We want a window cleaning robot for people at home with big panes, upstairs windows and glass balustrades they can't safely reach. You put it on the glass, start it with one press while your other hand still holds it, and it climbs, wets and wipes the whole pane by itself. It's a mid-priced product, so cost matters but it can't feel cheap. Plan on 50,000 a year. Keep it under 240 x 240 mm and 100 mm tall, and under 1.5 kg with water in it. It carries 55 ml of water and should do a square metre in about four minutes, on upright glass, anywhere from 0 to 40 °C.

It has to cope with framed and frameless glass: no driving off an open edge, and it must notice glazing beads as low as 3 mm. I'd like it to wipe to within 5 mm of the frame. Power comes from an outside adapter we already have, 24 V and 72 W, with a 5.5 x 2.5 mm DC barrel plug and a locking nut.

Falling is what scares me. If the mains goes, it must stay where it is for at least 20 minutes and call out so someone fetches it. There must be a place to tie a 4 to 5 mm safety rope that takes 700 N when the rope catches a fall. People will also grab the thing and pull it off while it's still holding on at full strength, so the handle has to survive that. How you make it and who supplies it is up to you.

The designer's answer:

## What an upright pane demands

I budget 1.3 kg dry, so 1.36 kg with water: 13.3 N pulling down the glass. The robot must press itself on, drive against that weight plus the drag of its own wiping, and stay put with the motors off. I assume friction of 0.6 for a damp pad and 0.4 to 0.5 for wet rubber. Both need testing, and they decide most of the layout.

| Choice | Options | Outcome |
|---|---|---|
| Holding on | Suction cups and pump; magnets through the pane; fan | Cups must step and magnets depend on glass thickness. A fan tolerates leaks while moving. |
| Driving | Rotating pads; four wheels, two driven; two belts | Rotating pads must grip with the surface that cleans. Two driven wheels carry half the load. Belts carry all of it. |
| Wetting | Pump and jet; ultrasonic mesh | A jet's coarse drops run and waste 55 ml. A mesh makes mist from 1.5 W. |

## Suction on the belts, not on the pad

The pad is a 210 mm square ring round a 161 x 131 mm opening. The belts run inside it, so the pad wipes their marks.

At 2,800 Pa the opening gives 0.0211 m² x 2,800 = 59 N, and suction creeping under the cloth adds an estimated 27 N: 86 N in all. If the pad bore those 27 N plus 5 N from its springs and seal, climbing would need about 33 N from belts loaded with 52 N, a friction of 0.63. Wet rubber won't give that.

So the pad sits on a plate that floats 1.2 mm down and 1.5 mm up on four sprung posts. A silicone lip seals it to the chassis, set outward in a bay at each end so that it encloses about 0.027 m². The suction inside, 75 N, then bears on the chassis. Less 7 N for the lip and the pad and probe springs, the belts get 68 N. The pad carries 16 N and drags about 10 N. Climbing takes 23 N, a friction of 0.34.

## Track units that hold without a brake

Each track needs 11.5 N x 14.3 mm pitch radius = 0.16 N m. A 5 W motor gives 6 mN m at 8,100 rpm. Through 192:1 at an estimated 30% efficiency that is 0.35 N m, and I rate it at 0.3. The current limit allows 0.7. Skid turns take an estimated 0.3 to 0.4 N m, up to a third above the rating for 3 to 4.5 s a quarter turn, so the motors' heating over a whole pane has to be worked out. Speed is 42 rpm x 90 mm = 63 mm/s.

An all-spur train could be driven backward by the weight once the motor stops. The first stage is therefore a worm, 1:32, with a lead angle of 4.4°. Spur stages of 12:36 and 12:24 follow.

The 6 mm shaft runs in bronze bushes on both sides of the pulley. The silicone belt has a polyester ply, which 0.5% stretch tightens to 12 N. The hood passes about 1 mm from the belt, less than the 1.5 mm teeth, so they can't jump. Both units are identical, one turned half round.

## A 72 mm impeller at 22,000 rpm

Tip speed is 2,304 rad/s x 0.036 m = 83 m/s. I expect about 4,000 Pa there and 2,800 Pa at 18,500 rpm. The motor's rated 0.014 N m is 32 W at the shaft.

Two 684 bearings sit 15 mm apart in a turned aluminium tube. The bracket is glass-filled to keep the critical speed above the running speed; I estimate 35,000 rpm. Exhaust air cools the fan driver and the track motors.

## Edges, beads and the next lane

A sprung probe stands at each corner, 95 mm from both centrelines. It drops up to 3 mm past an open edge and its fin enters a light gap. Along the tracks, 26 mm then remain before the edge reaches the suction opening: 0.41 s at full speed.

Skirts round the probes reach to 2 mm above the glass and stand outside the pad, so they meet a bead first. The rise in motor current reports it.

The robot works in lanes, so the next strip lies beside it. A mesh disc on each flank, tilted 20°, aims at the glass about 67 mm out. In each tank a felt wick feeds the disc at any heading.

## Power, and losing it

Fan 40 W, track motors about 10, discs 3, electronics 4, charger 2.5: 60 W. With both track motors at 0.45 A it is 71 W.

On battery the robot stands and calls, with the fan slowed to 14,300 rpm, about 1,650 Pa and 12 W. The belts then carry 0.027 m² x 1,650 Pa - 7 N = 38 N, so holding 13.3 N takes a friction of 0.35 without the pad's help. The pack holds 14.8 V x 0.8 Ah = 11.8 Wh, or 44 minutes before losses at 16 W with the electronics. One of 0.5 Ah would last 28 and leave no margin for ageing. Four flat cells of about 4.5 x 34 x 50 mm make a pack of 58 x 36 x 19 mm, so its pocket reaches over the sunken middle of the chassis, where ribs carry it. I allow 93 g for it, 35 g more than for the smaller one. All pieces then come to about 1.2 kg by rough densities, within the 1.3 kg budgeted.

Boards are fixed and no lead crosses a moving joint. The two-pole plugs belong to four series, so among them only the two spray leads can be swapped, which does no harm.

## Handle and rope

Full suction is 86 x 4,000/2,800 = 123 N, so the handle is designed for 130 N. Drawn taut at its middle, the TPU strap sees 65 N / 0.47 = 138 N at each end, over 52 mm² beside its holes: 2.7 MPa.

The rope goes round a 5 mm stainless pin, supported at both ends in a niche. 700 N x 11 mm / 4 / 12.3 mm³ = 157 MPa in the pin, and about 24 MPa on the ABS of its upper seat.

## Pieces and processes

At 50,000 a year tooling pays for itself, so nearly every shape is moulded, with draft and even walls of mostly 1.7 to 2.4 mm.

| Pieces | Material | Process |
|---|---|---|
| Chassis, shell, cover, handle blocks, intake and pad plates, carriers, guards, motor cases, tanks, lids, nozzles, clamps | ABS | Injection moulded; slides only for niche, cover barbs, lug holes and atomiser seats |
| Strap; grommet; button | TPU; TPE; PC | Injection moulded |
| Impeller, shroud | PA6-GF30 | Moulded, welded, balanced |
| Fan bracket; motor cover | PBT-GF30; PC-ABS | Moulded |
| Pulleys, idlers, output gears, probes, caps | Acetal | Moulded |
| Worm wheels; middle gears | Acetal; PA6 | Moulded, wheel teeth hobbed; moulded |
| Belts, pad seal, fill caps | Silicone | Compression moulded |
| Drive shafts; worms; bearing tube | Stainless 303; brass; aluminium 6061 | Turned |
| Button face | Aluminium 5052 | Blanked, anodised |
| Pad; wicks; atomiser seals; pad foam, gaskets and other seals | Microfibre; felt; silicone; foam | Die cut |
| Springs | Stainless 304 | Coiled |
| Boards | FR4 | Etched, reflowed |

Motors, bearings, bushes, pins, mesh discs, battery, speaker, switches, plugs, belt ply, tape and screws are bought.

## Assembly and service

Fan, track units, tanks and top are built separately. Into the chassis go fan, tracks on their gaskets, corner units, tanks, switch, cord, main board and battery. The top closes with six screws from below. Intake plate, fill caps, pad plate and pad follow.

The pad peels off its hook tape. Refilling needs it off, because the caps lie behind it. Opening the body means removing the pad plate first.

## Check against the brief

| Target | Verdict |
|---|---|
| 240 x 240 x 100 mm | Met: 215 x 215 x 90 |
| 1.5 kg with water | Not shown until weighed: 1.36 kg on budget leaves under a tenth |
| 55 ml | Met: 2 x 27.5 ml, nothing spare |
| Within 5 mm of the frame | Met along three sides, 2.5 mm. On the fourth the safety rope and the cord keep the robot off any frame deeper than about 17 mm, so it must turn another side there. Missed in the corners, where the probes leave about 20 x 20 mm unwiped. Would the buyer accept that? Probes further in would leave less than 26 mm to stop in |
| Four minutes a square metre | To be tested: 105 mm lanes take 151 s, leaving 89 s for turns and, above an open lower edge, for a climb of 4.4 s before each change of lane |
| Open edges, 3 mm beads | Geometry met, with skirts 2 mm above the glass and 26 mm to stop in; sensing and stopping to be tested |
| 24 V, 72 W | To be tested: 71 W with the fan at its rated 40 W and both tracks at their limit; at its peak torque the fan alone draws at least 40 x 0.022 / 0.014 = 63 W, too much even with the tracks stopped, so the main board holds fan and tracks together to 62 W, slowing the tracks first; with 9.5 W for the rest that makes 71.5 W. The cord ends in a threaded 5.5 x 2.5 mm socket for the adapter's plug; the buyer must tell us the nut's thread, which it has to match |
| 20 minutes without mains | Met on calculation with a new pack, 44 before losses; not shown with an aged one, an estimated 32 at best, where 0.5 Ah would leave 20. An aged pack must be tested at 0 °C, where cells give less, and a larger pack fitted if it falls short. How far the 0.5 W speaker's call carries is to be tested too |
| Rope, 700 N | To be tested: a 5 mm rope passes, with 7 mm round the pin. The pin holds on calculation, 157 MPa against a yield of about 205. A 4 mm rope against the niche's roof raises the upper seat's 24 MPa to about 31, where ABS yields near 40, so seat and niche walls must be worked out before release |
| Pull-off at full suction | To be tested: a wide grip pulls the strap's ends nearly straight up. At the shell's usual 2.4 mm the tongue under the button block would then see about 55 MPa if it carried the block alone, too much for ABS. So it is 3.6 mm thick, for 55 / 1.5² = 24 MPa, and the button board hangs low enough to clear it. The end block reaches less far in, so its tongue keeps 2.4 mm and sees about 65 N x 17 mm / 36.5 mm³ = 30 MPa, the higher of the two. ABS yields near 40, and the sharp corners at both tongues' roots, left out of these sums, could reach that: they need a radius, which isn't in the model yet |
| One-press start | Met once the master switch is on: button at the handle's end |
| 0 to 40 °C | To be tested: motors and fan driver at 40 °C, water, cells and belt grip at 0 °C |
| Mid-priced | Not costed: parts and tooling have to be priced before release, and samples must show that it doesn't feel cheap |

The weakest assumption is wet belt friction: 0.34 needed against perhaps 0.4. The robot will also slip downward during turns, by an estimated 35 to 140 mm a quarter turn, which the route allows for: above an open lower edge its lanes run up and down, and it climbs at least 280 mm before each change of lane, since it can't climb between the two quarter turns, at some cost in time. The 280 mm is twice the largest estimate with nothing spare, so the slip must first be measured on wet glass. The worm's hold under fan vibration needs a test too.

The turning rule and the power limit are settings of the controller, without a shape in the model below. Measuring the slip holds up its release, since the rule guards against a fall; the power limit can wait until the 72 W test.

design.py (build123d, millimetres) builds the pieces and their assembly, and ends with product, the parts list, where each made piece names the folder of its shop programs. Its other words: bodies: what moves as one, the first standing still; joins: how the copies of a body hold; joints: a tree, each at 0 in the pose drawn; holds_by: the pair that keeps a setting, or hand, or load; lifted: off the floor for this move; stops: copies that meet at the end of a range; couples: gears, screws, belts and cables; followers: pushed along until they touch; rolls: how it runs on the floor; springs: their two ends; cables: drawn only; order: each copy with the way it comes from, and how far; show: about six seconds of the product at work; along: threaded on before the wire is fixed; bends: pressed aside as the other moves; yearly: how many are made in a year; spec: the ratings, loads, sizes and flows of such a product; drives: what moves each axis; tools: tool points with their payload. Part 1 of 4:

FILE: design.py
"""Tracked window cleaning robot with a suction fan and two ultrasonic sprays. The pane is the plane z = 0; the tracks run along y."""
import math

from build123d import *


# Mouldings and their screws
DRAFT, WALL, THIN_WALL = 0.6, 2.4, 1.7
SCREW_D, SCREW_LENGTH, LONG_SCREW_LENGTH, PILOT, CLEAR, BOSS = 2.9, 9.5, 13, 2.3, 3.3, 6.2
SMALL_D, SMALL_LENGTH, SMALL_PILOT, SMALL_CLEAR, SMALL_BOSS = 2.2, 6.5, 1.7, 2.6, 4.8
LEAD_IN, PRESS = 0.4, 0.04
WALL_R, THIN_WALL_R, ROOT_R = 1, 0.8, 0.6  # inside corners: half the wall between walls, less at the roots of ribs and bosses

# Top shell
BODY, CORNER_R, SHOULDER_R, HEIGHT = 215, 16, 9, 90
SEAM_Z, SHELL_TOP, SIDE_DRAFT, LAP = 26, 52, 2, 2
CEILING = SHELL_TOP - WALL
RIM_IN, RIM_OUT, RIM_HEIGHT = 93.8, 97.5, 1.7
SOUND_AT, SOUND_PITCH, SOUND_D = (-79.5, 78.5), 3.1, 1.8
OPENING_R, TONGUE_W, TONGUE_Y, TONGUE_T = 86, 38, 54, 3.6
TONGUE_Z = SHELL_TOP - TONGUE_T
CATCH_X, CATCH_Z, HOOK_W, BARB, BARB_PLAY = 85.5, 45.5, 14, 0.5, 0.2
SHELL_SCREWS = [(98, 55), (98, -55), (-98, 55), (-98, -55), (-46, -98), (30, 98)]
SHELL_BOSS_Z, TUBE_D, TUBE_BORE = 38, 10, 6.4
SPEAKER_D, SPEAKER_T = 23, 4

# Round cover and handle
COVER_R = 93.5
COVER_EDGE_Z, COVER_TOP = 53.6, 65
DOME_R = (COVER_R**2 + (COVER_TOP - COVER_EDGE_Z) ** 2) / (2 * (COVER_TOP - COVER_EDGE_Z))
BLOCK_W, BLOCK_END_R, BLOCK_EDGE_R, BLOCK_BEVEL = 34.6, 94.3, 3.5, 4.5
BUTTON_BLOCK_Y, END_BLOCK_Y = 53, 67
BUTTON_BLOCK_TOP, END_BLOCK_TOP, BLOCK_ROOF = 69, 67, 2
STRAP_W, ARCH_Y = 34, 48
STRAP_T, TAIL_W, TAIL_LENGTH, TAIL_PIN_X, TAIL_PIN_IN = 3, 29.6, 14, 8, 6.5
BUTTON_Y, BUTTON_D, BUTTON_FACE_D = 73.5, 20, 17.5
BUTTON_PROUD, BUTTON_FACE_T, BUTTON_ROOF, BUTTON_STEM_D, LAMP_Y = 0.9, 0.5, 2.2, 4, 5.2
KEY_GAP, KEY_TRAVEL = 0.5, 0.3
BUTTON_TRAVEL, BUTTON_SEAT_Z = KEY_GAP + KEY_TRAVEL, BUTTON_BLOCK_TOP + BUTTON_PROUD - BUTTON_ROOF
BUTTON_SPRING = {"wire": 0.4, "outer": 6, "active_coils": 7, "free_length": 19, "fitted_length": BUTTON_SEAT_Z - COVER_EDGE_Z}
BUTTON_BLOCK_SCREWS = [(s * x, y) for x, y in ((TAIL_PIN_X, BUTTON_BLOCK_Y + TAIL_PIN_IN), (10.5, 87)) for s in (1, -1)]
END_BLOCK_SCREWS = [(s * TAIL_PIN_X, -END_BLOCK_Y - TAIL_PIN_IN) for s in (1, -1)]

# Chassis
FLOOR_Z, SUMP_Z, SUMP_TOP = 12, 2, 4
FLOOR_TOP = FLOOR_Z + WALL
SUMP_X, SUMP_Y, SUMP_R = 77, 62, 3
VENT_W, VENT_PITCH = 2.6, 4.8
VENT_FIELDS = [((2, -97), 7, 12), *[((x, 98.5), 5, 9) for x in (-66, -4, 66)]]
BUMPER_FROM, BUMPER_T = 88.7, 2
ROPE_AT, NICHE_R, NICHE_Z, NICHE_TOP = (-28, -100), 9.5, 17, 24.5
ROPE_PIN, ROPE_PIN_HEAD, ROPE_BOSS = (5, 16), (8, 2), 9.4  # ISO 2341
ROPE_PIN_Z = FLOOR_Z + ROPE_PIN[1]
PORT_AT, PORT_D, PORT_TOP, PORT_SEAL_BORE = (-15, -54), 13, 38.9, 8.4

# Cord
CORD_X, CORD_D, CORD_END_Y = -69, 5, -265
GROMMET_D, GROMMET_LENGTH, CORD_CLAMP_Y, CORD_CLAMP_SPAN, CORD_SQUEEZE = 8, 13.6, -97.5, 15, 0.6
CLAMP_T, INLET_PLUG_D, INLET_PLUG_LENGTH = 2.6, 11, 40

# Master switch
SWITCH_X, SWITCH_Y, SWITCH_SIZE, SWITCH_THROW, SWITCH_WINDOW = 68, -103.8, (19, 8, 10), 4, (14, 7)

# Floating pad plate and pad
PAD, PAD_T, CLOTH_T, PLATE_T, PLATE_RIM_Z = 210, 5, 2, 2.6, 9.5
PLATE_TOP = PAD_T + PLATE_T
PAD_OPENING, PAD_RELIEF_R = (160, 130), 7.5
FLOAT_DOWN, FLOAT_UP = 1.2, 1.5
FLOAT_POSTS = [(sx * 62, sy * 83) for sx in (1, -1) for sy in (1, -1)]
FLOAT_STOPS = [(sx * 50, sy * 98) for sx in (1, -1) for sy in (1, -1)]
POST_D, POST_END_Z, POCKET_D, POCKET_ROOF, CUP_D, CUP_TOP = 5.8, 9.2, 14.4, 20.5, 13.2, 12.2
PAD_SPRING = {"wire": 0.5, "outer": 8.6, "active_coils": 6, "free_length": 11.5, "fitted_length": POCKET_ROOF - CUP_TOP}
GROOVE_W, GROOVE_Z, GROOVE_TOP, GROOVE_WALL, SEAL_BAY, SEAL_BAY_R, SEAL_NECK_R = 1.8, 6.6, 8.4, 1.4, (46.4, 82.4), 5, 10.5
SEAL_GRIP, SEAL_FOOT_TOP, LIP_T, LIP_REACH, LIP_PRESS = 0.1, 8.9, 0.8, 6, 1.6
FINGER_SLOT_X, FINGER_SLOT_W, FINGER_SLOT_LENGTH = 94.7, 17, 26
TAPE_SIZE, TAPE_T, TAPE_SINK, TAPE_AT = (36, 12), 1, 1.9, 95.5
TAPES = [Rot(0, 0, turn) * Pos(s * along, TAPE_AT) for turn, along in ((0, 26), (180, 26), (90, 64), (270, 64)) for s in (1, -1)]

# Fan
CHAMBER_R, CHAMBER_WALL, CHAMBER_FLOOR, CHAMBER_TOP, INLET_D = 39, 2, 11, 28, 22
INTAKE_Z, INTAKE_T, INTAKE_HOLE, INTAKE_PITCH, INTAKE_RINGS, INTAKE_SCREW_R = 4.2, 1.6, 2.4, 4.2, 5, 32
IMPELLER_R, EYE_D, SHROUD_Z, SHROUD_T, BACK_Z, BACK_T = 36, 26.2, 16, 1.4, 23.4, 1.6
BLADES, BLADE_T, BLADE_SINK, BLADE_LINE = 11, 1.3, 0.4, [(15, 0), (24, 36), (35, 58)]
BALANCE_R, BALANCE_W, BALANCE_H, GATE_R = 32.5, 2, 1, 5
BRACKET_T, MOTOR_PLATE_R, VANES, VANE_TOP, VANE_LINE = 2, 34, 9, 36, [(22, 0), (30, 12), (37.9, 28)]
BRACKET_TOP = CHAMBER_TOP + BRACKET_T
EAR_R, EAR_ANGLES, MOTOR_COVER_TOP, WINDOW_Z, WINDOW_H = 46, (45, 100, 225, 280), 54, 45.5, 8
FAN_SHAFT_D, FAN_SHAFT_FLAT, FAN_BEARING_D, FAN_BEARING_W, HUB_Z = 4, 1.5, 9, 4, SHROUD_Z + SHROUD_T - BLADE_SINK
CLIP_D, CLIP_GROOVE_D, CLIP_T, CLIP_Z, FAN_SHAFT_END_Z = 7, 3.2, 0.6, 16.3, 14.8  # DIN 6799
TUBE_LENGTH, TUBE_SPIGOT_D, TUBE_FLANGE_D, TUBE_FLANGE_T, TUBE_NECK_D, TUBE_SEAT_D, TUBE_WAIST_D = 19, 12, 25, 3, 13, 10.95, 7.8
BEARING_SEAT_D, TUBE_CHAMFER, TUBE_SCREW_D, TUBE_SCREW_R = FAN_BEARING_D - 0.012, 0.3, 2.5, 9.5  # N7
STATOR_Z, STATOR_D, STATOR_T, ROTOR_D, ROTOR_Z, ROTOR_TOP = 38, 28, 6, 34, 36.5, 50
WAVE_WASHER = (5.8, 4.1, 0.6)
COMB_Y, COMB_PITCH, PHASE_Z, PHASE_DROP_Y, PHASE_NOTCH = -18.7, 2.3, 31.8, -35.5, (8, 34.2)
FAN_BOARD_Z, FAN_BOARD_R, FAN_BOARD_HOLE_R, FAN_BOARD_SCREW_R, FAN_BOARD_SCREW_ANGLE = 38, 37, 20.5, 30, 12

# Track units. In a unit x runs toward the drive pulley, y away from the glass, z inboard from the carrier's face.
TRACK_X, WELL_HALF, CARRIER_T, WELL_R, UNIT_FOOT = 62.5, 11.5, 2, 17.9, 5.2
MIDDLE = -WELL_HALF - CARRIER_T
GUARD_Z = MIDDLE - WELL_HALF
BELT_CENTRES, BELT_STRETCH, PLY_W, PLY_T = 80, 0.6, 15, 0.6
AXLE_X, AXLE_Y = (BELT_CENTRES + BELT_STRETCH) / 2, 17
BELT_W, BELT_PITCH, BELT_TOOTH, TREAD, PULLEY_TEETH, PULLEY_R = 18, 5, 1.5, 0.8, 18, 14
FLANGE_T, FLANGE_GAP, HUB_HALF, PEG_D, PEG_R = 1, 0.2, 6, 2.4, 7.2
PULLEY_HALF = BELT_W / 2 + FLANGE_GAP + FLANGE_T
SHAFT_D, SHAFT_END_D, SHAFT_FLAT, RUNNING = 6, 4, 2, 0.04
CARRIER_BUSH, GUARD_BUSH, BUSH_FLANGE, END_PLAY = (6, 9, 6), (4, 7, 4), 1, 0.2
IDLER_PIN, GEAR_PIN = (4, 24), (3, 20)
GUARD_SCREWS, GUARD_SEAT_Z = [(10, AXLE_Y), (-10, AXLE_Y)], -12
LUG_X, LUG_Y, LUG_T = 66, 22, 2.6
LUG_SEAT = LUG_Y + WELL_HALF * math.tan(math.radians(DRAFT))
TIE_Z, TIE_T = 3.5, 2
TIE_SEAT = LUG_Y + TIE_Z * math.tan(math.radians(DRAFT))
GASKET_T, WINDOW_HALF = 2, (10.7, 55)

# Gearing: worm 1:32, spur stages 12:36 and 12:24, 192:1 in all; the motor's 8,100 rpm give 42 rpm, and 63 mm/s at the belt
PRESSURE_ANGLE, SHIFT, BACKLASH = 20, 0.3, 0.14
FINE, COARSE, PINION_TEETH, WHEEL_TEETH, MIDDLE_TEETH, OUTPUT_TEETH = 0.6, 0.8, 12, 32, 36, 24
WORM_PITCH_D, WORM_LENGTH, WORM_GAP, WORM_TIP, WORM_CHAMFER = 7.8, 15, 3.2, 0.5, 0.6
WORM_HUB, WORM_RELIEF, WORM_RELIEF_D, SET_SCREW_D, SET_SCREW_LENGTH, MOTOR_SHAFT_FLAT = 4.2, 3, 5.9, 2, 4, 0.5
WORM_LEAD, WORM_D, WORM_ROOT_D = math.pi * FINE, WORM_PITCH_D + 2 * FINE, WORM_PITCH_D - 2.5 * FINE
TRAIN_ANGLE = 50
WHEEL_HELIX = math.degrees(math.atan(FINE / WORM_PITCH_D))
OUTPUT_AT = (AXLE_X, AXLE_Y)
MIDDLE_AT = (AXLE_X, AXLE_Y + COARSE * (PINION_TEETH + OUTPUT_TEETH) / 2)
FINE_CENTRES = FINE * (PINION_TEETH + MIDDLE_TEETH) / 2
WHEEL_AT = (MIDDLE_AT[0] + FINE_CENTRES * math.cos(math.radians(TRAIN_ANGLE)), MIDDLE_AT[1] + FINE_CENTRES * math.sin(math.radians(TRAIN_ANGLE)))
WORM_Y = WHEEL_AT[1] - (FINE * WHEEL_TEETH + WORM_PITCH_D) / 2
OUTPUT_Z, OUTPUT_W, MIDDLE_Z, WHEEL_Z, PINION_W, GEAR_W = 0.6, 7, 0.4, 7.7, 7.8, 4.4
WORM_Z = WHEEL_Z + PINION_W + GEAR_W / 2
GEAR_LENGTH = PINION_W + GEAR_W
MIDDLE_PIN_Z, WHEEL_PIN_Z, MIDDLE_BOSS, MIDDLE_RECESS, GEAR_RIM = -1.8, 3.2, 5.2, 1.6, 2.6
MOTOR_X, MOTOR_D, MOTOR_FLATS, MOTOR_LENGTH, MOTOR_SHAFT_D, NOSE_D, TAIL_D = 62.8, 24.2, 18.3, 30.5, 2, 6.2, 10
MOTOR_FLAT_Z, CASE_SLOTS, CASE_SLOT_PITCH = WORM_Z + MOTOR_FLATS / 2, 4, 6.5
SPUR_ROOM_Z, WORM_ROOM_Z, MOTOR_ROOM_Z = 13.6, 23, MOTOR_FLAT_Z + THIN_WALL_R
CRADLE_HALF, CRADLE_TOP = 11.2, WORM_Z - 5.5
CASE_SCREWS, CASE_EAR_T = [(20.9, AXLE_Y), (29.3, 44), (68, 45.8), (85, 45.8), (58.9, 9)], 1.8

# Edge probes
PROBE_AT, PROBE_D, PROBE_TOP, PROBE_FLOOR, PROBE_DROP, PROBE_RISE = 95, 9, 31.5, 4.5, 3, 1
PROBE_NOSE, PROBE_TIP_R, PROBE_BORE = 3.6, 0.6, 5.4
GUIDE_D, GUIDE_BORE, GUIDE_TOP = 13, 9.4, PROBE_TOP + PROBE_RISE
FIN_T, FIN_Z, FIN_REACH, FIN_WEDGE, CAP_T, CAP_SCREW_X = 1.5, 24.6, 15, 1.1, 1.8, 11
PROBE_SPRING = {"wire": 0.3, "outer": 4.2, "active_coils": 28, "free_length": 41, "fitted_length": GUIDE_TOP - PROBE_FLOOR}
CORNERS = [(1, 1), (-1, 1), (-1, -1), (1, -1)]
CORNER_BOARD_Z, CORNER_BOARD_IN, CORNER_BOARD_SIZE, CORNER_PIN_AT = 18, 19, (16, 23), (-5.5, 2.5)
INTERRUPTER_Y, INTERRUPTER_SIZE = 6.5, (6.4, 4.2, 5.4)

# Tanks of 27.5 ml and sprays
TANK_X0, TANK_X1, TANK_HALF, TANK_Z, TANK_TOP, TANK_WALL = 77, 103, 38.5, 15, 39, 1.6
NOZZLE_X, NOZZLE_Z, NOZZLE_TILT, NOZZLE_DROP = 94, 29.4, 20, 1.7
NOTCH_HALF, TANK_SCREWS = 17.5, [(96, 43.5), (96, -43.5)]
NECK_AT, NECK_D, NECK_BORE, NECK_Z = (95.5, -28), 10.4, 7.6, 9.5
NECK_SEAL_D, NECK_SEAL_T, NECK_SEAL_Z, NECK_SEAT_D = 16.4, 2, 13.7, 14
PLUG_GRIP, PLUG_BEAD, TAB_T, TAB_W, TAB_LENGTH = 0.15, 0.35, 1.5, 9, 20
DISC_D, DISC_T, DISC_SEAL_T, DISC_SQUEEZE, FEED_D = 16, 0.6, 1.5, 0.3, 8
CUP_DEPTH, NOZZLE_D, NOZZLE_T, NOZZLE_SCREW_Y = 5.5, 15, 1.8, 13
DISC_STACK = 2 * (DISC_SEAL_T - DISC_SQUEEZE) + DISC_T
WICK_T, WICK_HALF, WICK_ENDS, WICK_PLAY, WICK_SQUEEZE = 5, 35, (-13, 5), 0.4, 0.8
TANK_VENT_AT, TANK_VENT_D, MEMBRANE_D, MEMBRANE_T = (86, 26), 2, 8, 0.3

# Battery
BATTERY_AT, BATTERY_SIZE, BATTERY_PAD_T, BATTERY_GAP, BATTERY_CLAMP_SPAN = (15, 73), (58, 36, 19), 2, 1.4, 50
BATTERY_Z = FLOOR_TOP + BATTERY_GAP
BATTERY_CLAMP_Z = BATTERY_Z + BATTERY_SIZE[2] + BATTERY_GAP

# Boards
BOARD_T, SMALL_BOARD_T, MAIN_BOARD_Z = 1.6, 1.2, 41
WEST, SOUTH, EAST, NORTH, STEP_X, STEP_Y = -79.5, -90, 17, -22, -37, -43
MAIN_OUTLINE = [(WEST, SOUTH), (EAST, SOUTH), (EAST, STEP_Y), (STEP_X, STEP_Y), (STEP_X, NORTH), (WEST, NORTH)]
MAIN_SCREWS = [(-44, -39), (12, -57), (-75.4, -77), (-22, -79)]
BUTTON_BOARD_TOP, BUTTON_BOARD_BOX, BUTTON_BOARD_SCREWS, KEY_HEIGHT = 43.3, (-17, -10, 14, 10), [(9, 5.5), (-9, -6.2)], 5
# Plugs: pitch, pins, width beyond the pins, back and mouth from the pin row, height, the plug's stand-out, top entry
PLUGS = {
    **{f"GH{n}": (1.25, n, 4.5, 1.6, 2.45, 4.25, 3, False) for n in (2, 3, 4, 6)},
    **{f"XH{n}": (2.5, n, 4.9, 2.3, 9.2, 6.1, 2.6, False) for n in (2, 3, 4)},
    "GH3 top": (1.25, 3, 4.5, 1.75, 2.5, 4.05, 3.2, True),
    "PH3": (2, 3, 3.9, 1.35, 6.25, 4.8, 2, False),
    "EH2": (2.5, 2, 5, 1.5, 6.7, 4.2, 1.5, False),
    "SH2": (1, 2, 3, 1.7, 2.55, 2.9, 2, False),
}
GH_IN, XH_IN, EH_IN = 3.3, 9.4, 6.9
# Plugs of one series and size have the same pins, so no lead fits a socket where it could do harm.
MAIN_PLUGS = {
    "supply": ("XH2", -54, SOUTH + XH_IN, 0), "switch": ("EH2", -11.5, SOUTH + EH_IN, 0),
    "battery": ("XH3", -44.5, NORTH - XH_IN, 180), "fan": ("XH4", -57.5, NORTH - XH_IN, 180),
    "left motor": ("GH6", -71.5, NORTH - GH_IN, 180), "right motor": ("GH6", EAST - GH_IN, -72, 90),
    "left spray": ("GH2", WEST + GH_IN, -69, 270), "right spray": ("GH2", 10, SOUTH + GH_IN, 0),
    "speaker": ("SH2", WEST + GH_IN, -33, 270), "button": ("GH4", WEST + GH_IN, -42, 270),
    "corner 1": ("GH3", WEST + GH_IN, -51.5, 270), "corner 2": ("GH3", WEST + GH_IN, -60.5, 270),
    "corner 3": ("GH3", -66, SOUTH + GH_IN, 0), "corner 4": ("GH3", 0, SOUTH + GH_IN, 0),
}
FAN_PLUGS = {"feed": ("XH4", -24.8, 0, 270), "phases": ("PH3", 0, -23.3, 0)}
BUTTON_PLUG = ("GH4", BUTTON_BOARD_BOX[0] + GH_IN, 3.5, 270)
CORNER_PLUG = ("GH3 top", 0, -7.2, 0)
POWER_CORE, MOTOR_CORE, SIGNAL_CORE = 1.2, 0.8, 0.7  # 22, 28 and 30 AWG


def polar(radius, angle, centre=(0, 0)):
    return (centre[0] + radius * math.cos(math.radians(angle)), centre[1] + radius * math.sin(math.radians(angle)))


def lean(height, draft=DRAFT):
    return abs(height) * math.tan(math.radians(draft))


def both(points):
    """The points and their twins half a turn away."""
    return [(s * x, s * y) for s in (1, -1) for x, y in points]


def dome_z(radius):
    return COVER_TOP - DOME_R + math.sqrt(DOME_R**2 - radius**2)


def tail_z(y):
    """The strap's underside, just clear of the dome."""
    return dome_z(y) + 0.2


FAN_SCREWS = [polar(EAR_R, a) for a in EAR_ANGLES]
INTAKE_SCREWS = [polar(INTAKE_SCREW_R, 45 + 90 * k) for k in range(4)]
TUBE_SCREWS = [polar(TUBE_SCREW_R, 30 + 120 * k) for k in range(3)]
FAN_BOARD_SCREWS = [polar(FAN_BOARD_SCREW_R, FAN_BOARD_SCREW_ANGLE + 120 * k) for k in range(3)]
TRACK_SCREWS = both([(TRACK_X, LUG_X), (TRACK_X, -LUG_X)])
TIE_SCREWS = both([(TRACK_X + MIDDLE - TIE_Z, 0)])
PROBES = [(sx * PROBE_AT, sy * PROBE_AT) for sx, sy in CORNERS]
CAP_SCREWS = [(sx * (PROBE_AT - CAP_SCREW_X), sy * PROBE_AT) for sx, sy in CORNERS]
CORNER_SCREWS = [(sx * PROBE_AT, sy * (PROBE_AT - CORNER_BOARD_IN)) for sx, sy in CORNERS]
CORNER_BOARDS = [Pos(*at) * Rot(0, 0, 90 - 90 * sy) for at, (sx, sy) in zip(CORNER_SCREWS, CORNERS)]
CORD_SCREWS = [(CORD_X + s * CORD_CLAMP_SPAN / 2, CORD_CLAMP_Y) for s in (1, -1)]
CORD_CLAMP_Z = SEAM_Z + GROMMET_D / 2 - CORD_SQUEEZE
BATTERY_SCREWS = [(BATTERY_AT[0], BATTERY_AT[1] + s * BATTERY_CLAMP_SPAN / 2) for s in (1, -1)]
KEY_SCREWS = [(x, BUTTON_Y + y) for x, y in BUTTON_BOARD_SCREWS]
NOZZLE_SCREWS = [(NOZZLE_SCREW_Y, 0), (-NOZZLE_SCREW_Y, 0)]
NOZZLE_PLANE = Plane((NOZZLE_X, 0, NOZZLE_Z), x_dir=(0, 1, 0), z_dir=(1, 0, -lean(1, NOZZLE_TILT)))
FEED_PLANE, CUP_PLANE, NOZZLE_SCREW_PLANE = (Plane(NOZZLE_PLANE.offset(depth).origin, x_dir=(0, 1, 0), z_dir=(1, 0, 0)) for depth in (-TANK_WALL / 2, CUP_DEPTH / 2, CUP_DEPTH + NOZZLE_T))
ADD, CUT, COMMON, ASIDE = Mode.ADD, Mode.SUBTRACT, Mode.INTERSECT, Mode.PRIVATE
ON_BASE = (Align.CENTER, Align.CENTER, Align.MIN)


# Features

def drafted(z0, z1, mode=ADD, draft=DRAFT, outline=None):
    """Extrudes the last sketch from z0 to z1, up or down, narrowing by the draft."""
    solid = extrude(outline, amount=abs(z1 - z0), taper=draft, mode=ASIDE)
    add((solid.mirror(Plane.XY) if z1 < z0 else solid).moved(Pos(0, 0, z0)).solids(), mode=mode)


def posts(points, d, z0, z1, mode=ADD, draft=DRAFT):
    """Round posts or holes, d across at z0, narrowing toward z1."""
    height = abs(z1 - z0)
    with Locations(*[Location((x, y, z0), (180 * (z1 < z0), 0, 0)) for x, y in points]):
        if draft:
            Cone(d / 2, d / 2 - lean(height, draft), height, align=ON_BASE, mode=mode)
        else:
            Cylinder(d / 2, height, align=ON_BASE, mode=mode)


def bosses(points, d, root, end, mode=ADD):
    """Drafted bosses, d across at their free end."""
    posts(points, d + 2 * lean(end - root), root, end, mode)


def roots(builder, z, way=1):
    """The edges in which walls, ribs and bosses leave the floor at z, upward (1) or downward (-1)."""
    floors = [face for face in builder.faces().filter_by(Plane.XY) if abs(face.center().Z - z) < 0.01 and face.normal_at().Z * way > 0]
    rims = {edge for floor in floors for edge in floor.edges()}
    return [edge for face in builder.faces() for edge in face.edges() if edge in rims and (face.center().Z - z) * way > 0.1 and abs(face.normal_at(edge @ 0.5).Z) < 0.5]


def rooted(points, d, floor, end, radius=ROOT_R):
    """Drafted posts, d across at the floor, that blend into it."""
    way = math.copysign(1, end - floor)
    with BuildPart() as post:
        posts([(0, 0)], d + 2 * radius + 0.2, floor, floor - way / 2, draft=0)
        posts([(0, 0)], d, floor, end)
        fillet(roots(post, floor, way), radius)
    with Locations(*points):
        add(post.part)


def holes(points, d, mouth, end, draft=DRAFT):
    """Cored holes, d across at half their depth, with a lead-in at the mouth."""
    wide = d + lean(end - mouth, draft)
    posts(points, wide, mouth, end, CUT, draft)
    posts(points, wide + 2 * LEAD_IN, mouth, mouth + math.copysign(LEAD_IN, end - mouth), CUT, 45)


def seats(points, d, mouth, end):
    """Holes that grip or guide have no draft."""
    holes(points, d, mouth, end, 0)


def pillars(points, top, underside, small=False):
    """Screw pillars on a floor, cored from below. The small ones are tied by a rib, the others blend into the floor."""
    boss, pilot, depth = (SMALL_BOSS + 0.4, SMALL_PILOT, 6) if small else (BOSS + 0.4, PILOT, 10)
    floor = SUMP_TOP if underside == SUMP_Z else FLOOR_TOP
    (posts if small else rooted)(points, boss + 2 * lean(top - floor), floor, top)
    holes(points, pilot, top, top - depth)
    posts(points, boss - 3 + 2 * lean(top - underside), underside, top - depth - 1.5, CUT)


def box_outline(x0, y0, x1, y1, radius=0):
    with BuildSketch() as outline:
        with Locations(((x0 + x1) / 2, (y0 + y1) / 2)):
            RectangleRounded(abs(x1 - x0), abs(y1 - y0), radius) if radius else Rectangle(abs(x1 - x0), abs(y1 - y0))
    return outline.sketch


def bar_outline(a, b, width):
    """A bar with round ends about the points a and b."""
    with BuildSketch() as outline:
        SlotCenterPoint(((a[0] + b[0]) / 2, (a[1] + b[1]) / 2), b, width)
    return outline.sketch


def ribs(lines, thickness, z0, z1, mode=ADD):
    drafted(z0, z1, mode, outline=[bar_outline(a, b, thickness).face() for a, b in lines])


def curved_ribs(line, thickness, count):
    """Outlines of blades along an arc through three (radius, angle) points."""
    with BuildSketch() as outline:
        with BuildLine(mode=ASIDE) as arc:
            ThreePointArc(*[polar(*p) for p in line])
        SlotArc(arc.line.edge(), thickness)
    return [outline.face().rotate(Axis.Z, 360 * k / count) for k in range(count)]


def turned(profile, mode=ADD):
    """Revolves a polygon of (radius, z) about z."""
    with BuildSketch(Plane.XZ) as section:
        Polygon(*profile, align=None)
    revolve(section.sketch, Axis.Z, mode=mode)


def d_outline(d, flat):
    with BuildSketch() as outline:
        Circle(d / 2)
        with Locations((flat, 0)):
            Rectangle(d, d, align=(Align.MIN, Align.CENTER), mode=CUT)
    return outline.sketch


def gear_outline(module, teeth, shift, thinning=BACKLASH / 2):
    """Involute teeth, the first on +x."""
    alpha, pitch = math.radians(PRESSURE_ANGLE), module * teeth / 2
    base, tip, root = pitch * math.cos(alpha), pitch + module * (1 + shift), pitch - module * (1.25 - shift)
    involute = lambda r: math.tan(math.acos(base / r)) - math.acos(base / r)
    thickness = module * (math.pi / 2 + 2 * shift * math.tan(alpha)) - thinning
    half = lambda r: math.degrees(thickness / 2 / pitch + involute(pitch) - involute(max(r, base)))
    start, step = max(root, base), 360 / teeth
    radii = [start + (tip - start) * f for f in (0, 0.2, 0.45, 0.72, 1)]
    with BuildSketch() as outline:
        with BuildLine():
            for a in (k * step for k in range(teeth)):
                for side in (-1, 1):
                    Spline(*[polar(r, a + side * half(r)) for r in radii])
                    if root < start:
                        Line(polar(root, a + side * half(root)), polar(start, a + side * half(root)))
                ThreePointArc(polar(tip, a - half(tip)), polar(tip, a), polar(tip, a + half(tip)))
                ThreePointArc(polar(root, a + half(root)), polar(root, a + step / 2), polar(root, a + step - half(root)))
        make_face()
    return outline.sketch


# Shell, cover and handle

def body_outline(inset):
    return box_outline(inset - BODY / 2, inset - BODY / 2, BODY / 2 - inset, BODY / 2 - inset, CORNER_R - inset)


def shell_form(inset):
    with BuildPart() as form:
        drafted(SEAM_Z, SHELL_TOP - inset, draft=SIDE_DRAFT, outline=body_outline(inset))
        fillet(form.edges().group_by(Axis.Z)[-1], SHOULDER_R - inset)
    return form.part


def seam_openings(way):
    """Nozzles, cord and switch lie in the seam."""
    drop = NOZZLE_DROP * (way > 0)
    with BuildPart() as openings:
        for turn, along, d, low in ((0, CORD_X, GROMMET_D, 0), (90, 0, NOZZLE_D + 0.4, drop), (270, 0, NOZZLE_D + 0.4, drop)):
            with BuildSketch(Plane.XZ.rotated((0, 0, turn)).offset(BODY / 2 - 3.2)):
                with Locations((along, SEAM_Z - low)):
                    Circle(d / 2)
                    Rectangle(d, LAP + 1 + low, align=(Align.CENTER, Align.MIN if way > 0 else Align.MAX))
            extrude(amount=4.2)
        with BuildSketch(Plane.XZ.offset(BODY / 2 - 3.2)):
            with Locations((SWITCH_X, SEAM_Z)):
                RectangleRounded(*SWITCH_WINDOW, 1.5)
                Rectangle(SWITCH_WINDOW[0], SWITCH_WINDOW[1] / 2, align=(Align.CENTER, Align.MIN if way > 0 else Align.MAX))
        extrude(amount=4.2)
    return openings.part


def toward_wall(point, reach):
    x, y = point
    return (math.copysign(reach, x), y) if abs(x) > abs(y) else (x, math.copysign(reach, y))


def make_shell():
    with BuildPart() as inner:
        bosses(SHELL_SCREWS, BOSS, SHELL_TOP, SHELL_BOSS_Z)
        ribs([(p, toward_wall(p, BODY / 2)) for p in SHELL_SCREWS], 1.4, SHELL_TOP, SHELL_BOSS_Z + 1)
        # two ribs keep the master switch in its pocket
        ribs([((SWITCH_X + s * 8.2, SWITCH_Y + 4), (SWITCH_X + s * 8.2, -BODY / 2)) for s in (1, -1)], 1.6, SHELL_TOP, SEAM_Z + SWITCH_SIZE[2] / 2 + 0.1)
        # this one keeps the rope's pin in its holes
        ribs([(ROPE_AT, toward_wall(ROPE_AT, BODY / 2))], 1.6, SHELL_TOP, ROPE_PIN_Z + ROPE_PIN_HEAD[1] + 0.3)
        add(shell_form(WALL / 2), mode=COMMON)
    with BuildPart() as shell:
        add(shell_form(0))
        add(shell_form(WALL), mode=CUT)
        drafted(SEAM_Z, SEAM_Z + LAP + 0.2, CUT, SIDE_DRAFT, body_outline(WALL / 2))
        add(inner.part)
        holes(SHELL_SCREWS, PILOT, SHELL_BOSS_Z, CEILING - 0.5)
        # raised rim round the cover, cored from inside
        for z, inset, mode in ((SHELL_TOP, 0, ADD), (CEILING, 0.4, CUT)):
            with BuildSketch(Plane.XZ):
                with BuildLine():
                    ThreePointArc((RIM_IN + inset, z), ((RIM_IN + RIM_OUT) / 2, z + RIM_HEIGHT - inset), (RIM_OUT - inset, z))
                    Line((RIM_IN + inset, z), (RIM_OUT - inset, z))
                make_face()
            revolve(axis=Axis.Z, mode=mode)
        # opening with two tongues for the handle and two catches for the cover
        with BuildSketch(Plane.XY.offset(CEILING)):
            Circle(OPENING_R)
            Rectangle(2 * CATCH_X, BODY, mode=COMMON)
            for s in (1, -1):
                add(box_outline(-TONGUE_W / 2, s * TONGUE_Y, TONGUE_W / 2, s * BODY / 2, 4), mode=CUT)
        extrude(amount=WALL, mode=CUT)
        drafted(CEILING, CATCH_Z, outline=[box_outline(s * CATCH_X, -HOOK_W / 2 - 2, s * (CATCH_X + THIN_WALL), HOOK_W / 2 + 2).face() for s in (1, -1)])
        # the tongue under the button block is thickened as far as the rim: this block reaches further in, so a pull on the handle would bend its tongue most
        drafted(CEILING, TONGUE_Z, outline=box_outline(0.5 - TONGUE_W / 2, TONGUE_Y + 0.5, TONGUE_W / 2 - 0.5, RIM_IN - 2, 3.5))
        posts(BUTTON_BLOCK_SCREWS + END_BLOCK_SCREWS, CLEAR, TONGUE_Z, SHELL_TOP, CUT, 0)
        posts([(0, BUTTON_Y)], 13, TONGUE_Z, SHELL_TOP, CUT, 0)
        bosses(KEY_SCREWS, SMALL_BOSS, CEILING, BUTTON_BOARD_TOP)
        holes(KEY_SCREWS, SMALL_PILOT, BUTTON_BOARD_TOP, CEILING)
        # sound holes, and the speaker's seat behind them
        posts([SOUND_AT], SPEAKER_D + 2.8, CEILING, CEILING - 3)
        posts([SOUND_AT], SPEAKER_D + 0.4, CEILING - 3, CEILING, CUT)
        posts([polar(j * SOUND_PITCH, 150, polar(i * SOUND_PITCH, 30, polar(1.5 * SOUND_PITCH, -90, SOUND_AT))) for i in range(4) for j in range(4)], SOUND_D, CEILING, SHELL_TOP, CUT, 0)
        add(seam_openings(-1), mode=CUT)
    return shell.part


def dome_form(inset):
    with BuildPart() as form:
        edge = min(COVER_R, math.sqrt((DOME_R - inset) ** 2 - (SHELL_TOP - COVER_TOP + DOME_R) ** 2))
        edge_z = COVER_TOP - DOME_R + math.sqrt((DOME_R - inset) ** 2 - edge**2)
        with BuildSketch(Plane.XZ):
            with BuildLine():
                Polyline((0, COVER_TOP - inset), (0, SHELL_TOP), (edge, SHELL_TOP), *[(edge, edge_z)] * (edge == COVER_R))
                RadiusArc((0, COVER_TOP - inset), (edge, edge_z), DOME_R - inset)
            make_face()
        revolve(axis=Axis.Z)
    return form.part


def block_seats(grow):
    return [box_outline(-BLOCK_W / 2 - grow, s * (y - grow), BLOCK_W / 2 + grow, s * BODY / 2).face() for s, y in ((1, BUTTON_BLOCK_Y), (-1, END_BLOCK_Y))]


def make_cover():
    with BuildPart() as room:
        add(dome_form(WALL))
        drafted(COVER_TOP, SHELL_TOP, CUT, outline=block_seats(THIN_WALL + 0.3))
    with BuildPart() as cover:
        add(dome_form(0))
        add(room.part, mode=CUT)
        # flat seats for the handle's blocks, with holes for their screws, the button's stem and its lamps
        drafted(COVER_TOP, COVER_EDGE_Z, CUT, outline=block_seats(0.3))
        posts(BUTTON_BLOCK_SCREWS + END_BLOCK_SCREWS, CLEAR, SHELL_TOP, COVER_EDGE_Z, CUT, 0)
        posts([(0, BUTTON_Y)], BUTTON_STEM_D + 0.3, SHELL_TOP, COVER_EDGE_Z, CUT, 0)
        posts([(0, BUTTON_Y + s * LAMP_Y) for s in (1, -1)], 3, SHELL_TOP, COVER_EDGE_Z, CUT, 0)
        # snap hooks
        for s in (1, -1):
            drafted(SHELL_TOP, COVER_EDGE_Z, draft=0, outline=box_outline(s * (CATCH_X - 1), -HOOK_W / 2 + 0.3, s * (COVER_R - 2), HOOK_W / 2 - 0.3))
            drafted(dome_z(CATCH_X) - 1, CATCH_Z - 3, outline=box_outline(s * (CATCH_X - 0.1 - THIN_WALL), -HOOK_W / 2, s * (CATCH_X - 0.1), HOOK_W / 2))
            with BuildSketch(Plane.XZ):
                Polygon(*[(s * (CATCH_X + x), CATCH_Z + z) for x, z in ((-1, -BARB_PLAY), (-1, -3), (-0.5, -3), (BARB, -0.8), (BARB, -BARB_PLAY))][::s], align=None)
            extrude(amount=HOOK_W / 2 - 0.5, both=True)
    return cover.part


def block_form(inner_y, top, bevel, inset=0, corner=0):
    """A handle block on +y: its outer end follows the rim."""
    with BuildPart() as end:
        posts([(0, 0)], 2 * (BLOCK_END_R - inset), COVER_EDGE_Z, top, draft=2)
        fillet(end.edges().group_by(Axis.Z)[-1], BLOCK_EDGE_R - inset)
    with BuildPart() as form:
        with BuildSketch() as plan:
            Circle(BLOCK_END_R - inset + 0.4)
            add(box_outline(inset - BLOCK_W / 2, inner_y + inset, BLOCK_W / 2 - inset, BODY), mode=COMMON)
            fillet(plan.vertices().group_by(Axis.Y)[-1], 4.5 - inset)
        drafted(COVER_EDGE_Z, top, draft=1)
        with BuildSketch(Plane.YZ):
            Polygon((inner_y + inset, top - bevel[1]), (inner_y + inset + bevel[0], top), (inner_y + inset, top), align=None)
        extrude(amount=BLOCK_W, both=True, mode=CUT)
        if corner:
            fillet([edge for edge in form.edges() if edge.center().Z > top - bevel[1] - 0.01 or edge.center().Z > COVER_EDGE_Z + 1 and edge.center().Y < inner_y + inset + 1], corner)
        add(end.part, mode=COMMON)
    return form.part


def handle_block(inner_y, top, bevel, screws):
    with BuildPart() as block:
        add(block_form(inner_y, top, bevel))
        add(block_form(inner_y, top - BLOCK_ROOF, bevel, THIN_WALL, THIN_WALL_R), mode=CUT)
        # mouth for the strap's tail, and the bosses that pass through it
        drafted(COVER_EDGE_Z, tail_z(inner_y) + STRAP_T + 0.1, CUT, outline=box_outline(-TAIL_W / 2 - 0.3, inner_y - 1, TAIL_W / 2 + 0.3, inner_y + 3))
        bosses(screws, BOSS - 0.4, top - 1, COVER_EDGE_Z)
        holes(screws, PILOT, COVER_EDGE_Z, top - BLOCK_ROOF - 0.3)
    return block.part


def make_button_block():
    with BuildPart() as block:
        add(handle_block(BUTTON_BLOCK_Y, BUTTON_BLOCK_TOP, (BLOCK_BEVEL, 2), BUTTON_BLOCK_SCREWS))
        posts([(0, BUTTON_Y)], BUTTON_D + 0.4, BUTTON_BLOCK_TOP - BLOCK_ROOF, BUTTON_BLOCK_TOP, CUT, 0)
    return block.part


def make_end_block():
    return handle_block(END_BLOCK_Y, END_BLOCK_TOP, (1.5, 1), [(x, -y) for x, y in END_BLOCK_SCREWS])


def strap_line(lift, run_on=0):
    """The strap's side view, lift above its underside."""
    foot = ARCH_Y - (STRAP_T - lift) / 2
    with BuildLine() as line:
        for s, y in ((1, BUTTON_BLOCK_Y), (-1, END_BLOCK_Y)):
            Polyline((s * foot, tail_z(foot) + lift), (s * y, tail_z(y) + lift), (s * (y + TAIL_LENGTH + run_on), tail_z(y) + lift))
        ThreePointArc((foot, tail_z(foot) + lift), (0, HEIGHT - STRAP_T + lift), (-foot, tail_z(foot) + lift))
    return line.line


def make_strap():
    with BuildPart() as strap:
        with BuildSketch(Plane.YZ):
            with BuildLine():
                add([strap_line(0), strap_line(STRAP_T)])
                for s, y in ((1, BUTTON_BLOCK_Y), (-1, END_BLOCK_Y)):
                    Line((s * (y + TAIL_LENGTH), tail_z(y)), (s * (y + TAIL_LENGTH), tail_z(y) + STRAP_T))
            make_face()
        extrude(amount=STRAP_W / 2, both=True)
        # the tails narrow inside the blocks
        with BuildSketch():
            add(box_outline(-STRAP_W, 0.1 - END_BLOCK_Y, STRAP_W, BUTTON_BLOCK_Y - 0.1))
            add(box_outline(-TAIL_W / 2, -END_BLOCK_Y - TAIL_LENGTH, TAIL_W / 2, BUTTON_BLOCK_Y + TAIL_LENGTH, 3))
        extrude(amount=HEIGHT + 1, mode=COMMON)
        posts(BUTTON_BLOCK_SCREWS[:2] + END_BLOCK_SCREWS, BOSS, COVER_EDGE_Z, BUTTON_BLOCK_TOP, CUT, 0)
    return strap.part


def make_button():
    """The top of its flange lies at z = 0. Its spring holds it against the block, with its stem clear of the key."""
    top, stem_end = BLOCK_ROOF + BUTTON_PROUD, BUTTON_BOARD_TOP + KEY_HEIGHT + KEY_GAP - (BUTTON_BLOCK_TOP - BLOCK_ROOF)
    with BuildPart() as button:
        posts([(0, 0)], BUTTON_D + 2.4, -1.2, 0, draft=0)
        posts([(0, 0)], BUTTON_D, 0, top)
        fillet(button.edges().group_by(Axis.Z)[-1], 0.5)
        posts([(0, 0)], BUTTON_FACE_D + 0.2, top, top - BUTTON_FACE_T, CUT, 0)
        posts([(0, 0)], BUTTON_D - 3, -1.2, top - BUTTON_ROOF, CUT)
        posts([(0, 0)], BUTTON_STEM_D, top - BUTTON_ROOF, stem_end)
    return button.part


def make_button_face():
    with BuildPart() as face:
        Cylinder(BUTTON_FACE_D / 2, BUTTON_FACE_T, align=ON_BASE)
    return face.part


# Chassis and pad plate

def tray_form(inset):
    with BuildPart() as form:
        drafted(SEAM_Z, FLOOR_Z + inset, draft=SIDE_DRAFT, outline=body_outline(inset))
        fillet(form.edges().group_by(Axis.Z)[0], 3.2 - inset)
    return form.part


def sump_outline(grow):
    return box_outline(-SUMP_X - grow, -SUMP_Y - grow, SUMP_X + grow, SUMP_Y + grow, 3 + grow)


def niche_outline(grow, mouth):
    """The rope's niche from above: round at the back, and open to y = mouth."""
    (x, y), r = ROPE_AT, NICHE_R + grow
    flare = lean(y + r - mouth, 1)
    with BuildSketch() as outline:
        Polygon((x + r + flare, mouth), (x + r, y + r), (x - r, y + r), (x - r - flare, mouth), align=None)
        fillet(outline.vertices().group_by(Axis.Y)[-1], r - 0.5)
    return outline.sketch


def niche_room(grow=0, mouth=-BODY / 2 - 1):
    back = ROPE_AT[1] + NICHE_R + grow
    low, high, flare = NICHE_Z - grow, NICHE_TOP + grow, lean(back - mouth)
    with BuildPart() as room:
        extrude(niche_outline(grow, mouth), SHELL_TOP)
        with BuildSketch(Plane.YZ):
            Polygon((mouth, low - flare), (back, low), (back, high), (mouth, high + flare), align=None)
        extrude(amount=BODY, both=True, mode=COMMON)
    return room.part


def corner_bumpers():
    """Skirts round the probes reach down as far as the sump, and meet a frame or a low glazing bead before the pad does."""
    with BuildPart() as bumpers:
        drafted(SEAM_Z, SUMP_Z, draft=SIDE_DRAFT, outline=body_outline(0))
        drafted(SUMP_Z, FLOOR_Z, CUT, outline=body_outline(lean(SEAM_Z - SUMP_Z, SIDE_DRAFT) + BUMPER_T))
        fillet(roots(bumpers, FLOOR_Z, -1), THIN_WALL_R)
        drafted(FLOOR_TOP + 1, SUMP_Z, COMMON, 1, [box_outline(sx * BUMPER_FROM, sy * BUMPER_FROM, sx * BODY, sy * BODY).face() for sx, sy in CORNERS])
        add(tray_form(WALL / 2), mode=CUT)
    return bumpers.part


def chassis_tray():
    with BuildPart() as niche_box:
        drafted(FLOOR_TOP - 0.5, NICHE_TOP + WALL, outline=niche_outline(WALL, WALL - 0.3 - BODY / 2))
        posts([ROPE_AT], ROPE_BOSS, NICHE_TOP + WALL, ROPE_PIN_Z)
    with BuildPart() as niche_core:
        drafted(FLOOR_Z, NICHE_Z - WALL, outline=niche_outline(-1, ROPE_AT[1] - ROPE_BOSS / 2 + 1.5))
        bosses([ROPE_AT], ROPE_BOSS, NICHE_Z, FLOOR_Z, CUT)
    with BuildPart() as tray:
        add(tray_form(0))
        drafted(SEAM_Z, SEAM_Z + LAP, draft=SIDE_DRAFT, outline=body_outline(WALL / 2 + 0.1))
        drafted(SEAM_Z, SEAM_Z + LAP, CUT, 0, body_outline(WALL))
        add(tray_form(WALL), mode=CUT)
        # sump, rounded at its shoulder and its foot, with the windows of the belts
        drafted(FLOOR_Z, SUMP_Z, draft=1, outline=sump_outline(2.3))
        fillet(tray.edges().group_by(Axis.Z)[0], SUMP_R)
        fillet(roots(tray, FLOOR_Z, -1), WALL_R)
        drafted(FLOOR_TOP, SUMP_TOP, CUT, 1, sump_outline(0.3))
        fillet([edge for edge in tray.edges().filter_by_position(Axis.Z, FLOOR_TOP - 0.1, FLOOR_TOP + 0.1) if max(abs(edge.center().X), abs(edge.center().Y)) < SUMP_X + 1], SUMP_R)
        fillet(roots(tray, SUMP_TOP), WALL_R)
        drafted(SUMP_Z, SUMP_TOP, CUT, 0, [box_outline(x - WINDOW_HALF[0], -WINDOW_HALF[1], x + WINDOW_HALF[0], WINDOW_HALF[1], 1).face() for x in (TRACK_X, -TRACK_X)])
        # niche for the safety rope, open to the outside only: its round back leads the rope about the pin
        add(niche_box.part)
        add([niche_room(), niche_core.part], mode=CUT)
        seats([ROPE_AT], ROPE_PIN[0] + 0.15, ROPE_PIN_Z, FLOOR_Z)
        add(seam_openings(1), mode=CUT)
        add(corner_bumpers())
        # exhaust slots, and the holes of the fill necks with the seats of their seals
        with BuildSketch(Plane.XY.offset(FLOOR_Z)):
            for centre, count, length in VENT_FIELDS:
                with Locations(centre):
                    with GridLocations(VENT_PITCH, 1, count, 1):
                        SlotOverall(length, VENT_W, rotation=90)
            with Locations(*both([NECK_AT])):
                Circle(NECK_D / 2 + 0.4)
        extrude(amount=WALL, mode=CUT)
        posts(both([NECK_AT]), NECK_SEAL_D + 0.4, TANK_Z, NECK_SEAL_Z, CUT)
    return tray.part


def fan_chamber():
    """The fan's chamber on its floor, with the inlet, over the intake room."""
    floor_top = CHAMBER_FLOOR + CHAMBER_WALL
    with BuildPart() as chamber:
        rooted([(0, 0)], 2 * (CHAMBER_R + CHAMBER_WALL + lean(CHAMBER_TOP - SUMP_TOP)), SUMP_TOP, CHAMBER_TOP, WALL_R)
        ribs([(polar(CHAMBER_R + 1, a), polar(EAR_R - 3, a)) for a in EAR_ANGLES], 1.8, SUMP_TOP, CHAMBER_TOP - 1)
        ribs([((math.copysign(CHAMBER_R + 1, x), y), (x - math.copysign(2, x), y)) for x, y in TIE_SCREWS], 1.6, SUMP_TOP, LUG_Y - 1)
        posts([(0, 0)], 2 * CHAMBER_R, CHAMBER_TOP, floor_top, CUT)
        posts([(0, 0)], 2 * CHAMBER_R, SUMP_Z, CHAMBER_FLOOR, CUT)
        posts([(0, 0)], INLET_D + 3.2, floor_top, SHROUD_Z - 0.5)
        turned([(0, CHAMBER_FLOOR), (INLET_D / 2 + 1.5, CHAMBER_FLOOR), (INLET_D / 2, CHAMBER_FLOOR + 1.5), (INLET_D / 2, SHROUD_Z), (0, SHROUD_Z)], CUT)
        fillet(roots(chamber, floor_top) + roots(chamber, CHAMBER_FLOOR, -1), WALL_R)
        bosses(INTAKE_SCREWS, SMALL_BOSS, CHAMBER_FLOOR, INTAKE_Z + INTAKE_T)
        holes(INTAKE_SCREWS, SMALL_PILOT, INTAKE_Z + INTAKE_T, CHAMBER_FLOOR + 0.8)
    return chamber.part

def chassis_seats():
    """Ribs and short bosses on the floor."""
    switch_w, switch_back = SWITCH_SIZE[0] / 2 + 1.1, SWITCH_Y + SWITCH_SIZE[1] + 1.1
    on_board = lambda place, point: tuple((place * Pos(*point)).position)[:2]
    pins = [on_board(place, CORNER_PIN_AT) for place in CORNER_BOARDS]
    # what stands on the sump's rounded shoulder starts inside the floor
    shoulder = FLOOR_Z + WALL / 4
    with BuildPart() as fittings:
        bosses(TRACK_SCREWS, BOSS, shoulder, LUG_SEAT)
        holes(TRACK_SCREWS, PILOT, LUG_SEAT, FLOOR_TOP)
        # corner boards
        bosses(CORNER_SCREWS, SMALL_BOSS, FLOOR_TOP, CORNER_BOARD_Z)
        bosses(pins, 3, FLOOR_TOP, CORNER_BOARD_Z)
        posts(pins, 1.8, CORNER_BOARD_Z, CORNER_BOARD_Z + 2, draft=3)
        ribs([[on_board(place, (s * 5, CORNER_PLUG[2])) for s in (1, -1)] for place in CORNER_BOARDS], 1.4, FLOOR_TOP, CORNER_BOARD_Z)
        # corners of the battery's pocket: the inner two stand in the sump, as do three ribs that carry its pad
        half_x, half_y = ((size + 0.6 + THIN_WALL) / 2 for size in BATTERY_SIZE[:2])
        near, far = BATTERY_AT[1] - half_y, BATTERY_AT[1] + half_y
        for s in (1, -1):
            x = BATTERY_AT[0] + s * half_x
            ribs([((x - s * 6, far), (x, far)), ((x, far), (x, far - 6))], THIN_WALL, FLOOR_TOP, SEAM_Z)
            ribs([((x - s * 6, near), (x, near)), ((x, near), (x, SUMP_Y))], THIN_WALL, SUMP_TOP, SEAM_Z)
        ribs([((BATTERY_AT[0] + x, near + 4), (BATTERY_AT[0] + x, SUMP_Y)) for x in (-16, 0, 16)], 2.4, SUMP_TOP, FLOOR_TOP)
        # saddle of the cord clamp, and the master switch's pocket
        ribs([[(CORD_X + s * (CORD_CLAMP_SPAN / 2 - 3), CORD_CLAMP_Y) for s in (1, -1)]], 2, FLOOR_TOP, SEAM_Z - GROMMET_D / 2 + CORD_SQUEEZE)
        for s in (1, -1):
            ribs([((SWITCH_X + s * switch_w, 3 - BODY / 2), (SWITCH_X + s * switch_w, switch_back)), ((SWITCH_X + s * switch_w, switch_back), (SWITCH_X + s * 7, switch_back))], 1.8, FLOOR_TOP - 0.5, SEAM_Z - 0.5)
            ribs([((SWITCH_X + s * 5, 3 - BODY / 2), (SWITCH_X + s * 5, switch_back - 3))], 1.6, FLOOR_TOP - 0.5, SEAM_Z - SWITCH_SIZE[2] / 2)
        ribs([(toward_wall(p, max(map(abs, p)) + TUBE_D / 2 - 0.3), toward_wall(p, BODY / 2 - 2.6)) for p in SHELL_SCREWS], 1.6, FLOOR_TOP - 0.5, SEAM_Z - 1)
    return fittings.part


def make_chassis():
    in_sump = lambda point: abs(point[0]) < SUMP_X and abs(point[1]) < SUMP_Y
    tall = ((FAN_SCREWS, CHAMBER_TOP), (both(TANK_SCREWS), TANK_TOP), (MAIN_SCREWS, MAIN_BOARD_Z), (BATTERY_SCREWS, BATTERY_CLAMP_Z), (CORD_SCREWS, CORD_CLAMP_Z))
    with BuildPart() as chassis:
        add(chassis_tray())
        posts([(0, 0)], 2 * CHAMBER_R, SUMP_Z, SUMP_TOP, CUT)
        add(fan_chamber())
        # chimney from the suction room to the pressure sensor
        rooted([PORT_AT], PORT_D + 2 * lean(PORT_TOP - SUMP_TOP), SUMP_TOP, PORT_TOP)
        posts([PORT_AT], PORT_D - 2.8, SUMP_Z, PORT_TOP - THIN_WALL, CUT)
        posts([PORT_AT], 2.5, PORT_TOP, PORT_TOP - THIN_WALL, CUT, 0)
        # tubes for the shell's screws
        rooted(SHELL_SCREWS, TUBE_D + 2 * lean(SHELL_BOSS_Z - FLOOR_TOP), FLOOR_TOP, SHELL_BOSS_Z)
        posts(SHELL_SCREWS, TUBE_BORE + 2 * lean(SHELL_BOSS_Z - FLOOR_Z), FLOOR_Z, SHELL_BOSS_Z - WALL, CUT)
        posts(SHELL_SCREWS, CLEAR, SHELL_BOSS_Z - WALL, SHELL_BOSS_Z, CUT, 0)
        # spring pockets and guide posts of the pad plate
        rooted(FLOAT_POSTS, POCKET_D + 3.6, FLOOR_TOP, POCKET_ROOF + 2, WALL_R)
        posts(FLOAT_POSTS, POCKET_D, FLOOR_Z, POCKET_ROOF, CUT)
        bosses(FLOAT_POSTS, POST_D, POCKET_ROOF, POST_END_Z)
        fillet(roots(chassis, POCKET_ROOF, -1), ROOT_R)
        holes(FLOAT_POSTS, PILOT, POST_END_Z, POCKET_ROOF)
        # probe guides, slotted for the fins
        rooted(PROBES, GUIDE_D, FLOOR_TOP, GUIDE_TOP)
        rooted(PROBES, GUIDE_D, FLOOR_Z, PAD_T)
        ribs([((x - math.copysign(GUIDE_D / 2, x), y), screw) for (x, y), screw in zip(PROBES, CAP_SCREWS)], 2.2, FLOOR_TOP, GUIDE_TOP - 0.5)
        posts(PROBES, GUIDE_BORE, GUIDE_TOP, PAD_T, CUT)
        ribs([((x, y), (x, y - math.copysign(GUIDE_D, y))) for x, y in PROBES], FIN_T + 0.4, GUIDE_TOP, FIN_Z - PROBE_DROP, CUT)
        pillars(CAP_SCREWS, GUIDE_TOP, FLOOR_Z, small=True)
        # the sump's floor hangs on the middle of each track unit too, so that suction can't draw it off the gaskets
        pillars(TIE_SCREWS, TIE_SEAT, SUMP_Z, small=True)
        for screws, top in tall:
            for low, underside in ((True, SUMP_Z), (False, FLOOR_Z)):
                if points := [point for point in screws if in_sump(point) == low]:
                    pillars(points, top, underside)
        add(chassis_seats())
        holes(CORNER_SCREWS, SMALL_PILOT, CORNER_BOARD_Z, FLOOR_Z)
    return chassis.part


def pad_outline(inset=0):
    """The square of the pad, with its corners left free for the probes."""
    with BuildSketch() as outline:
        Rectangle(PAD - 2 * inset, PAD - 2 * inset)
        for sx, sy in CORNERS:
            near = PROBE_AT - PAD_RELIEF_R - inset
            add(box_outline(sx * near, sy * near, sx * BODY, sy * BODY, PAD_RELIEF_R + inset), mode=CUT)
        fillet([v for v in outline.vertices() if max(abs(v.X), abs(v.Y)) > PAD / 2 - inset - 0.1], 3 - inset)
    return outline.sketch


def pad_opening(grow=0):
    x, y = (size / 2 + grow for size in PAD_OPENING)
    return box_outline(-x, -y, x, y, 6 + grow)


def seal_outline(grow):
    """The inner wall of the seal's groove: round the pad's opening, with a bay between the springs at each end. The suction within it bears on the tracks, not on the pad."""
    x, y = (size + grow for size in SEAL_BAY)
    with BuildSketch() as outline:
        add([pad_opening(GROOVE_WALL + grow), box_outline(-x, -y, x, y, SEAL_BAY_R + grow)])
        fillet([v for v in outline.vertices() if abs(abs(v.X) - x) < 0.01 and abs(abs(v.Y) - PAD_OPENING[1] / 2 - GROOVE_WALL - grow) < 0.01], SEAL_NECK_R - grow)
    return outline.sketch


def seal_band(inner, outer):
    with BuildSketch() as outline:
        add(seal_outline(outer))
        add(seal_outline(inner), mode=CUT)
    return outline.sketch


def make_pad_plate():
    with BuildPart() as plate:
        drafted(PAD_T, PLATE_RIM_Z, draft=1, outline=pad_outline())
        drafted(PLATE_TOP, PLATE_RIM_Z, CUT, 0, pad_outline(THIN_WALL))
        # groove that grips the seal's foot
        drafted(PLATE_TOP, GROOVE_TOP, draft=0, outline=seal_band(-GROOVE_WALL - 0.2, GROOVE_W + GROOVE_WALL))
        drafted(GROOVE_Z, GROOVE_TOP, CUT, 0, seal_band(0, GROOVE_W))
        drafted(PAD_T, GROOVE_TOP, CUT, 1, pad_opening())
        # roofs of the pockets that sink the hook and loop tapes
        with BuildSketch(Plane.XY.offset(PLATE_TOP)):
            with Locations(*TAPES):
                RectangleRounded(TAPE_SIZE[0] + 2 * THIN_WALL + 0.8, TAPE_SIZE[1] + 2 * THIN_WALL + 0.8, 2.4)
        extrude(amount=TAPE_SINK + THIN_WALL - PLATE_T)
        # stiffening ribs, and the pips that stop the plate against the chassis
        ribs([((-x, s * y), (x, s * y)) for s in (1, -1) for x, y in ((40, 74), (50, 98))], 1.4, PLATE_TOP, PLATE_RIM_Z)
        posts(FLOAT_STOPS, 3.2, PLATE_TOP, FLOOR_Z - FLOAT_UP)
        # cups that slide on the chassis' posts, and sink the screws' heads
        posts(FLOAT_POSTS, CUP_D, PLATE_TOP, CUP_TOP)
        posts(FLOAT_POSTS, CUP_D - 3, PAD_T, POST_END_Z + FLOAT_DOWN, CUT)
        seats(FLOAT_POSTS, POST_D + 0.7, CUP_TOP, PAD_T)
        # with the pad off, a finger lifts each fill cap's tab out of a slot
        ribs([[(s * FINGER_SLOT_X, s * (NECK_AT[1] + y)) for y in (0, FINGER_SLOT_LENGTH)] for s in (1, -1)], FINGER_SLOT_W, PLATE_TOP, PAD_T, CUT)
        with BuildSketch(Plane.XY.offset(PAD_T)):
            with Locations(*TAPES):
                RectangleRounded(TAPE_SIZE[0] + 0.8, TAPE_SIZE[1] + 0.8, 2.4)
        extrude(amount=TAPE_SINK, mode=CUT)
    return plate.part


def flat_piece(outline, thickness, *openings):
    with BuildPart() as piece:
        with BuildSketch():
            add(outline)
            for opening in openings:
                add(opening, mode=CUT)
        extrude(amount=thickness)
    return piece.part


def ring(outer, inner, thickness):
    with BuildPart() as piece:
        with BuildSketch():
            Circle(outer / 2)
            Circle(inner / 2, mode=CUT)
        extrude(amount=thickness)
    return piece.part
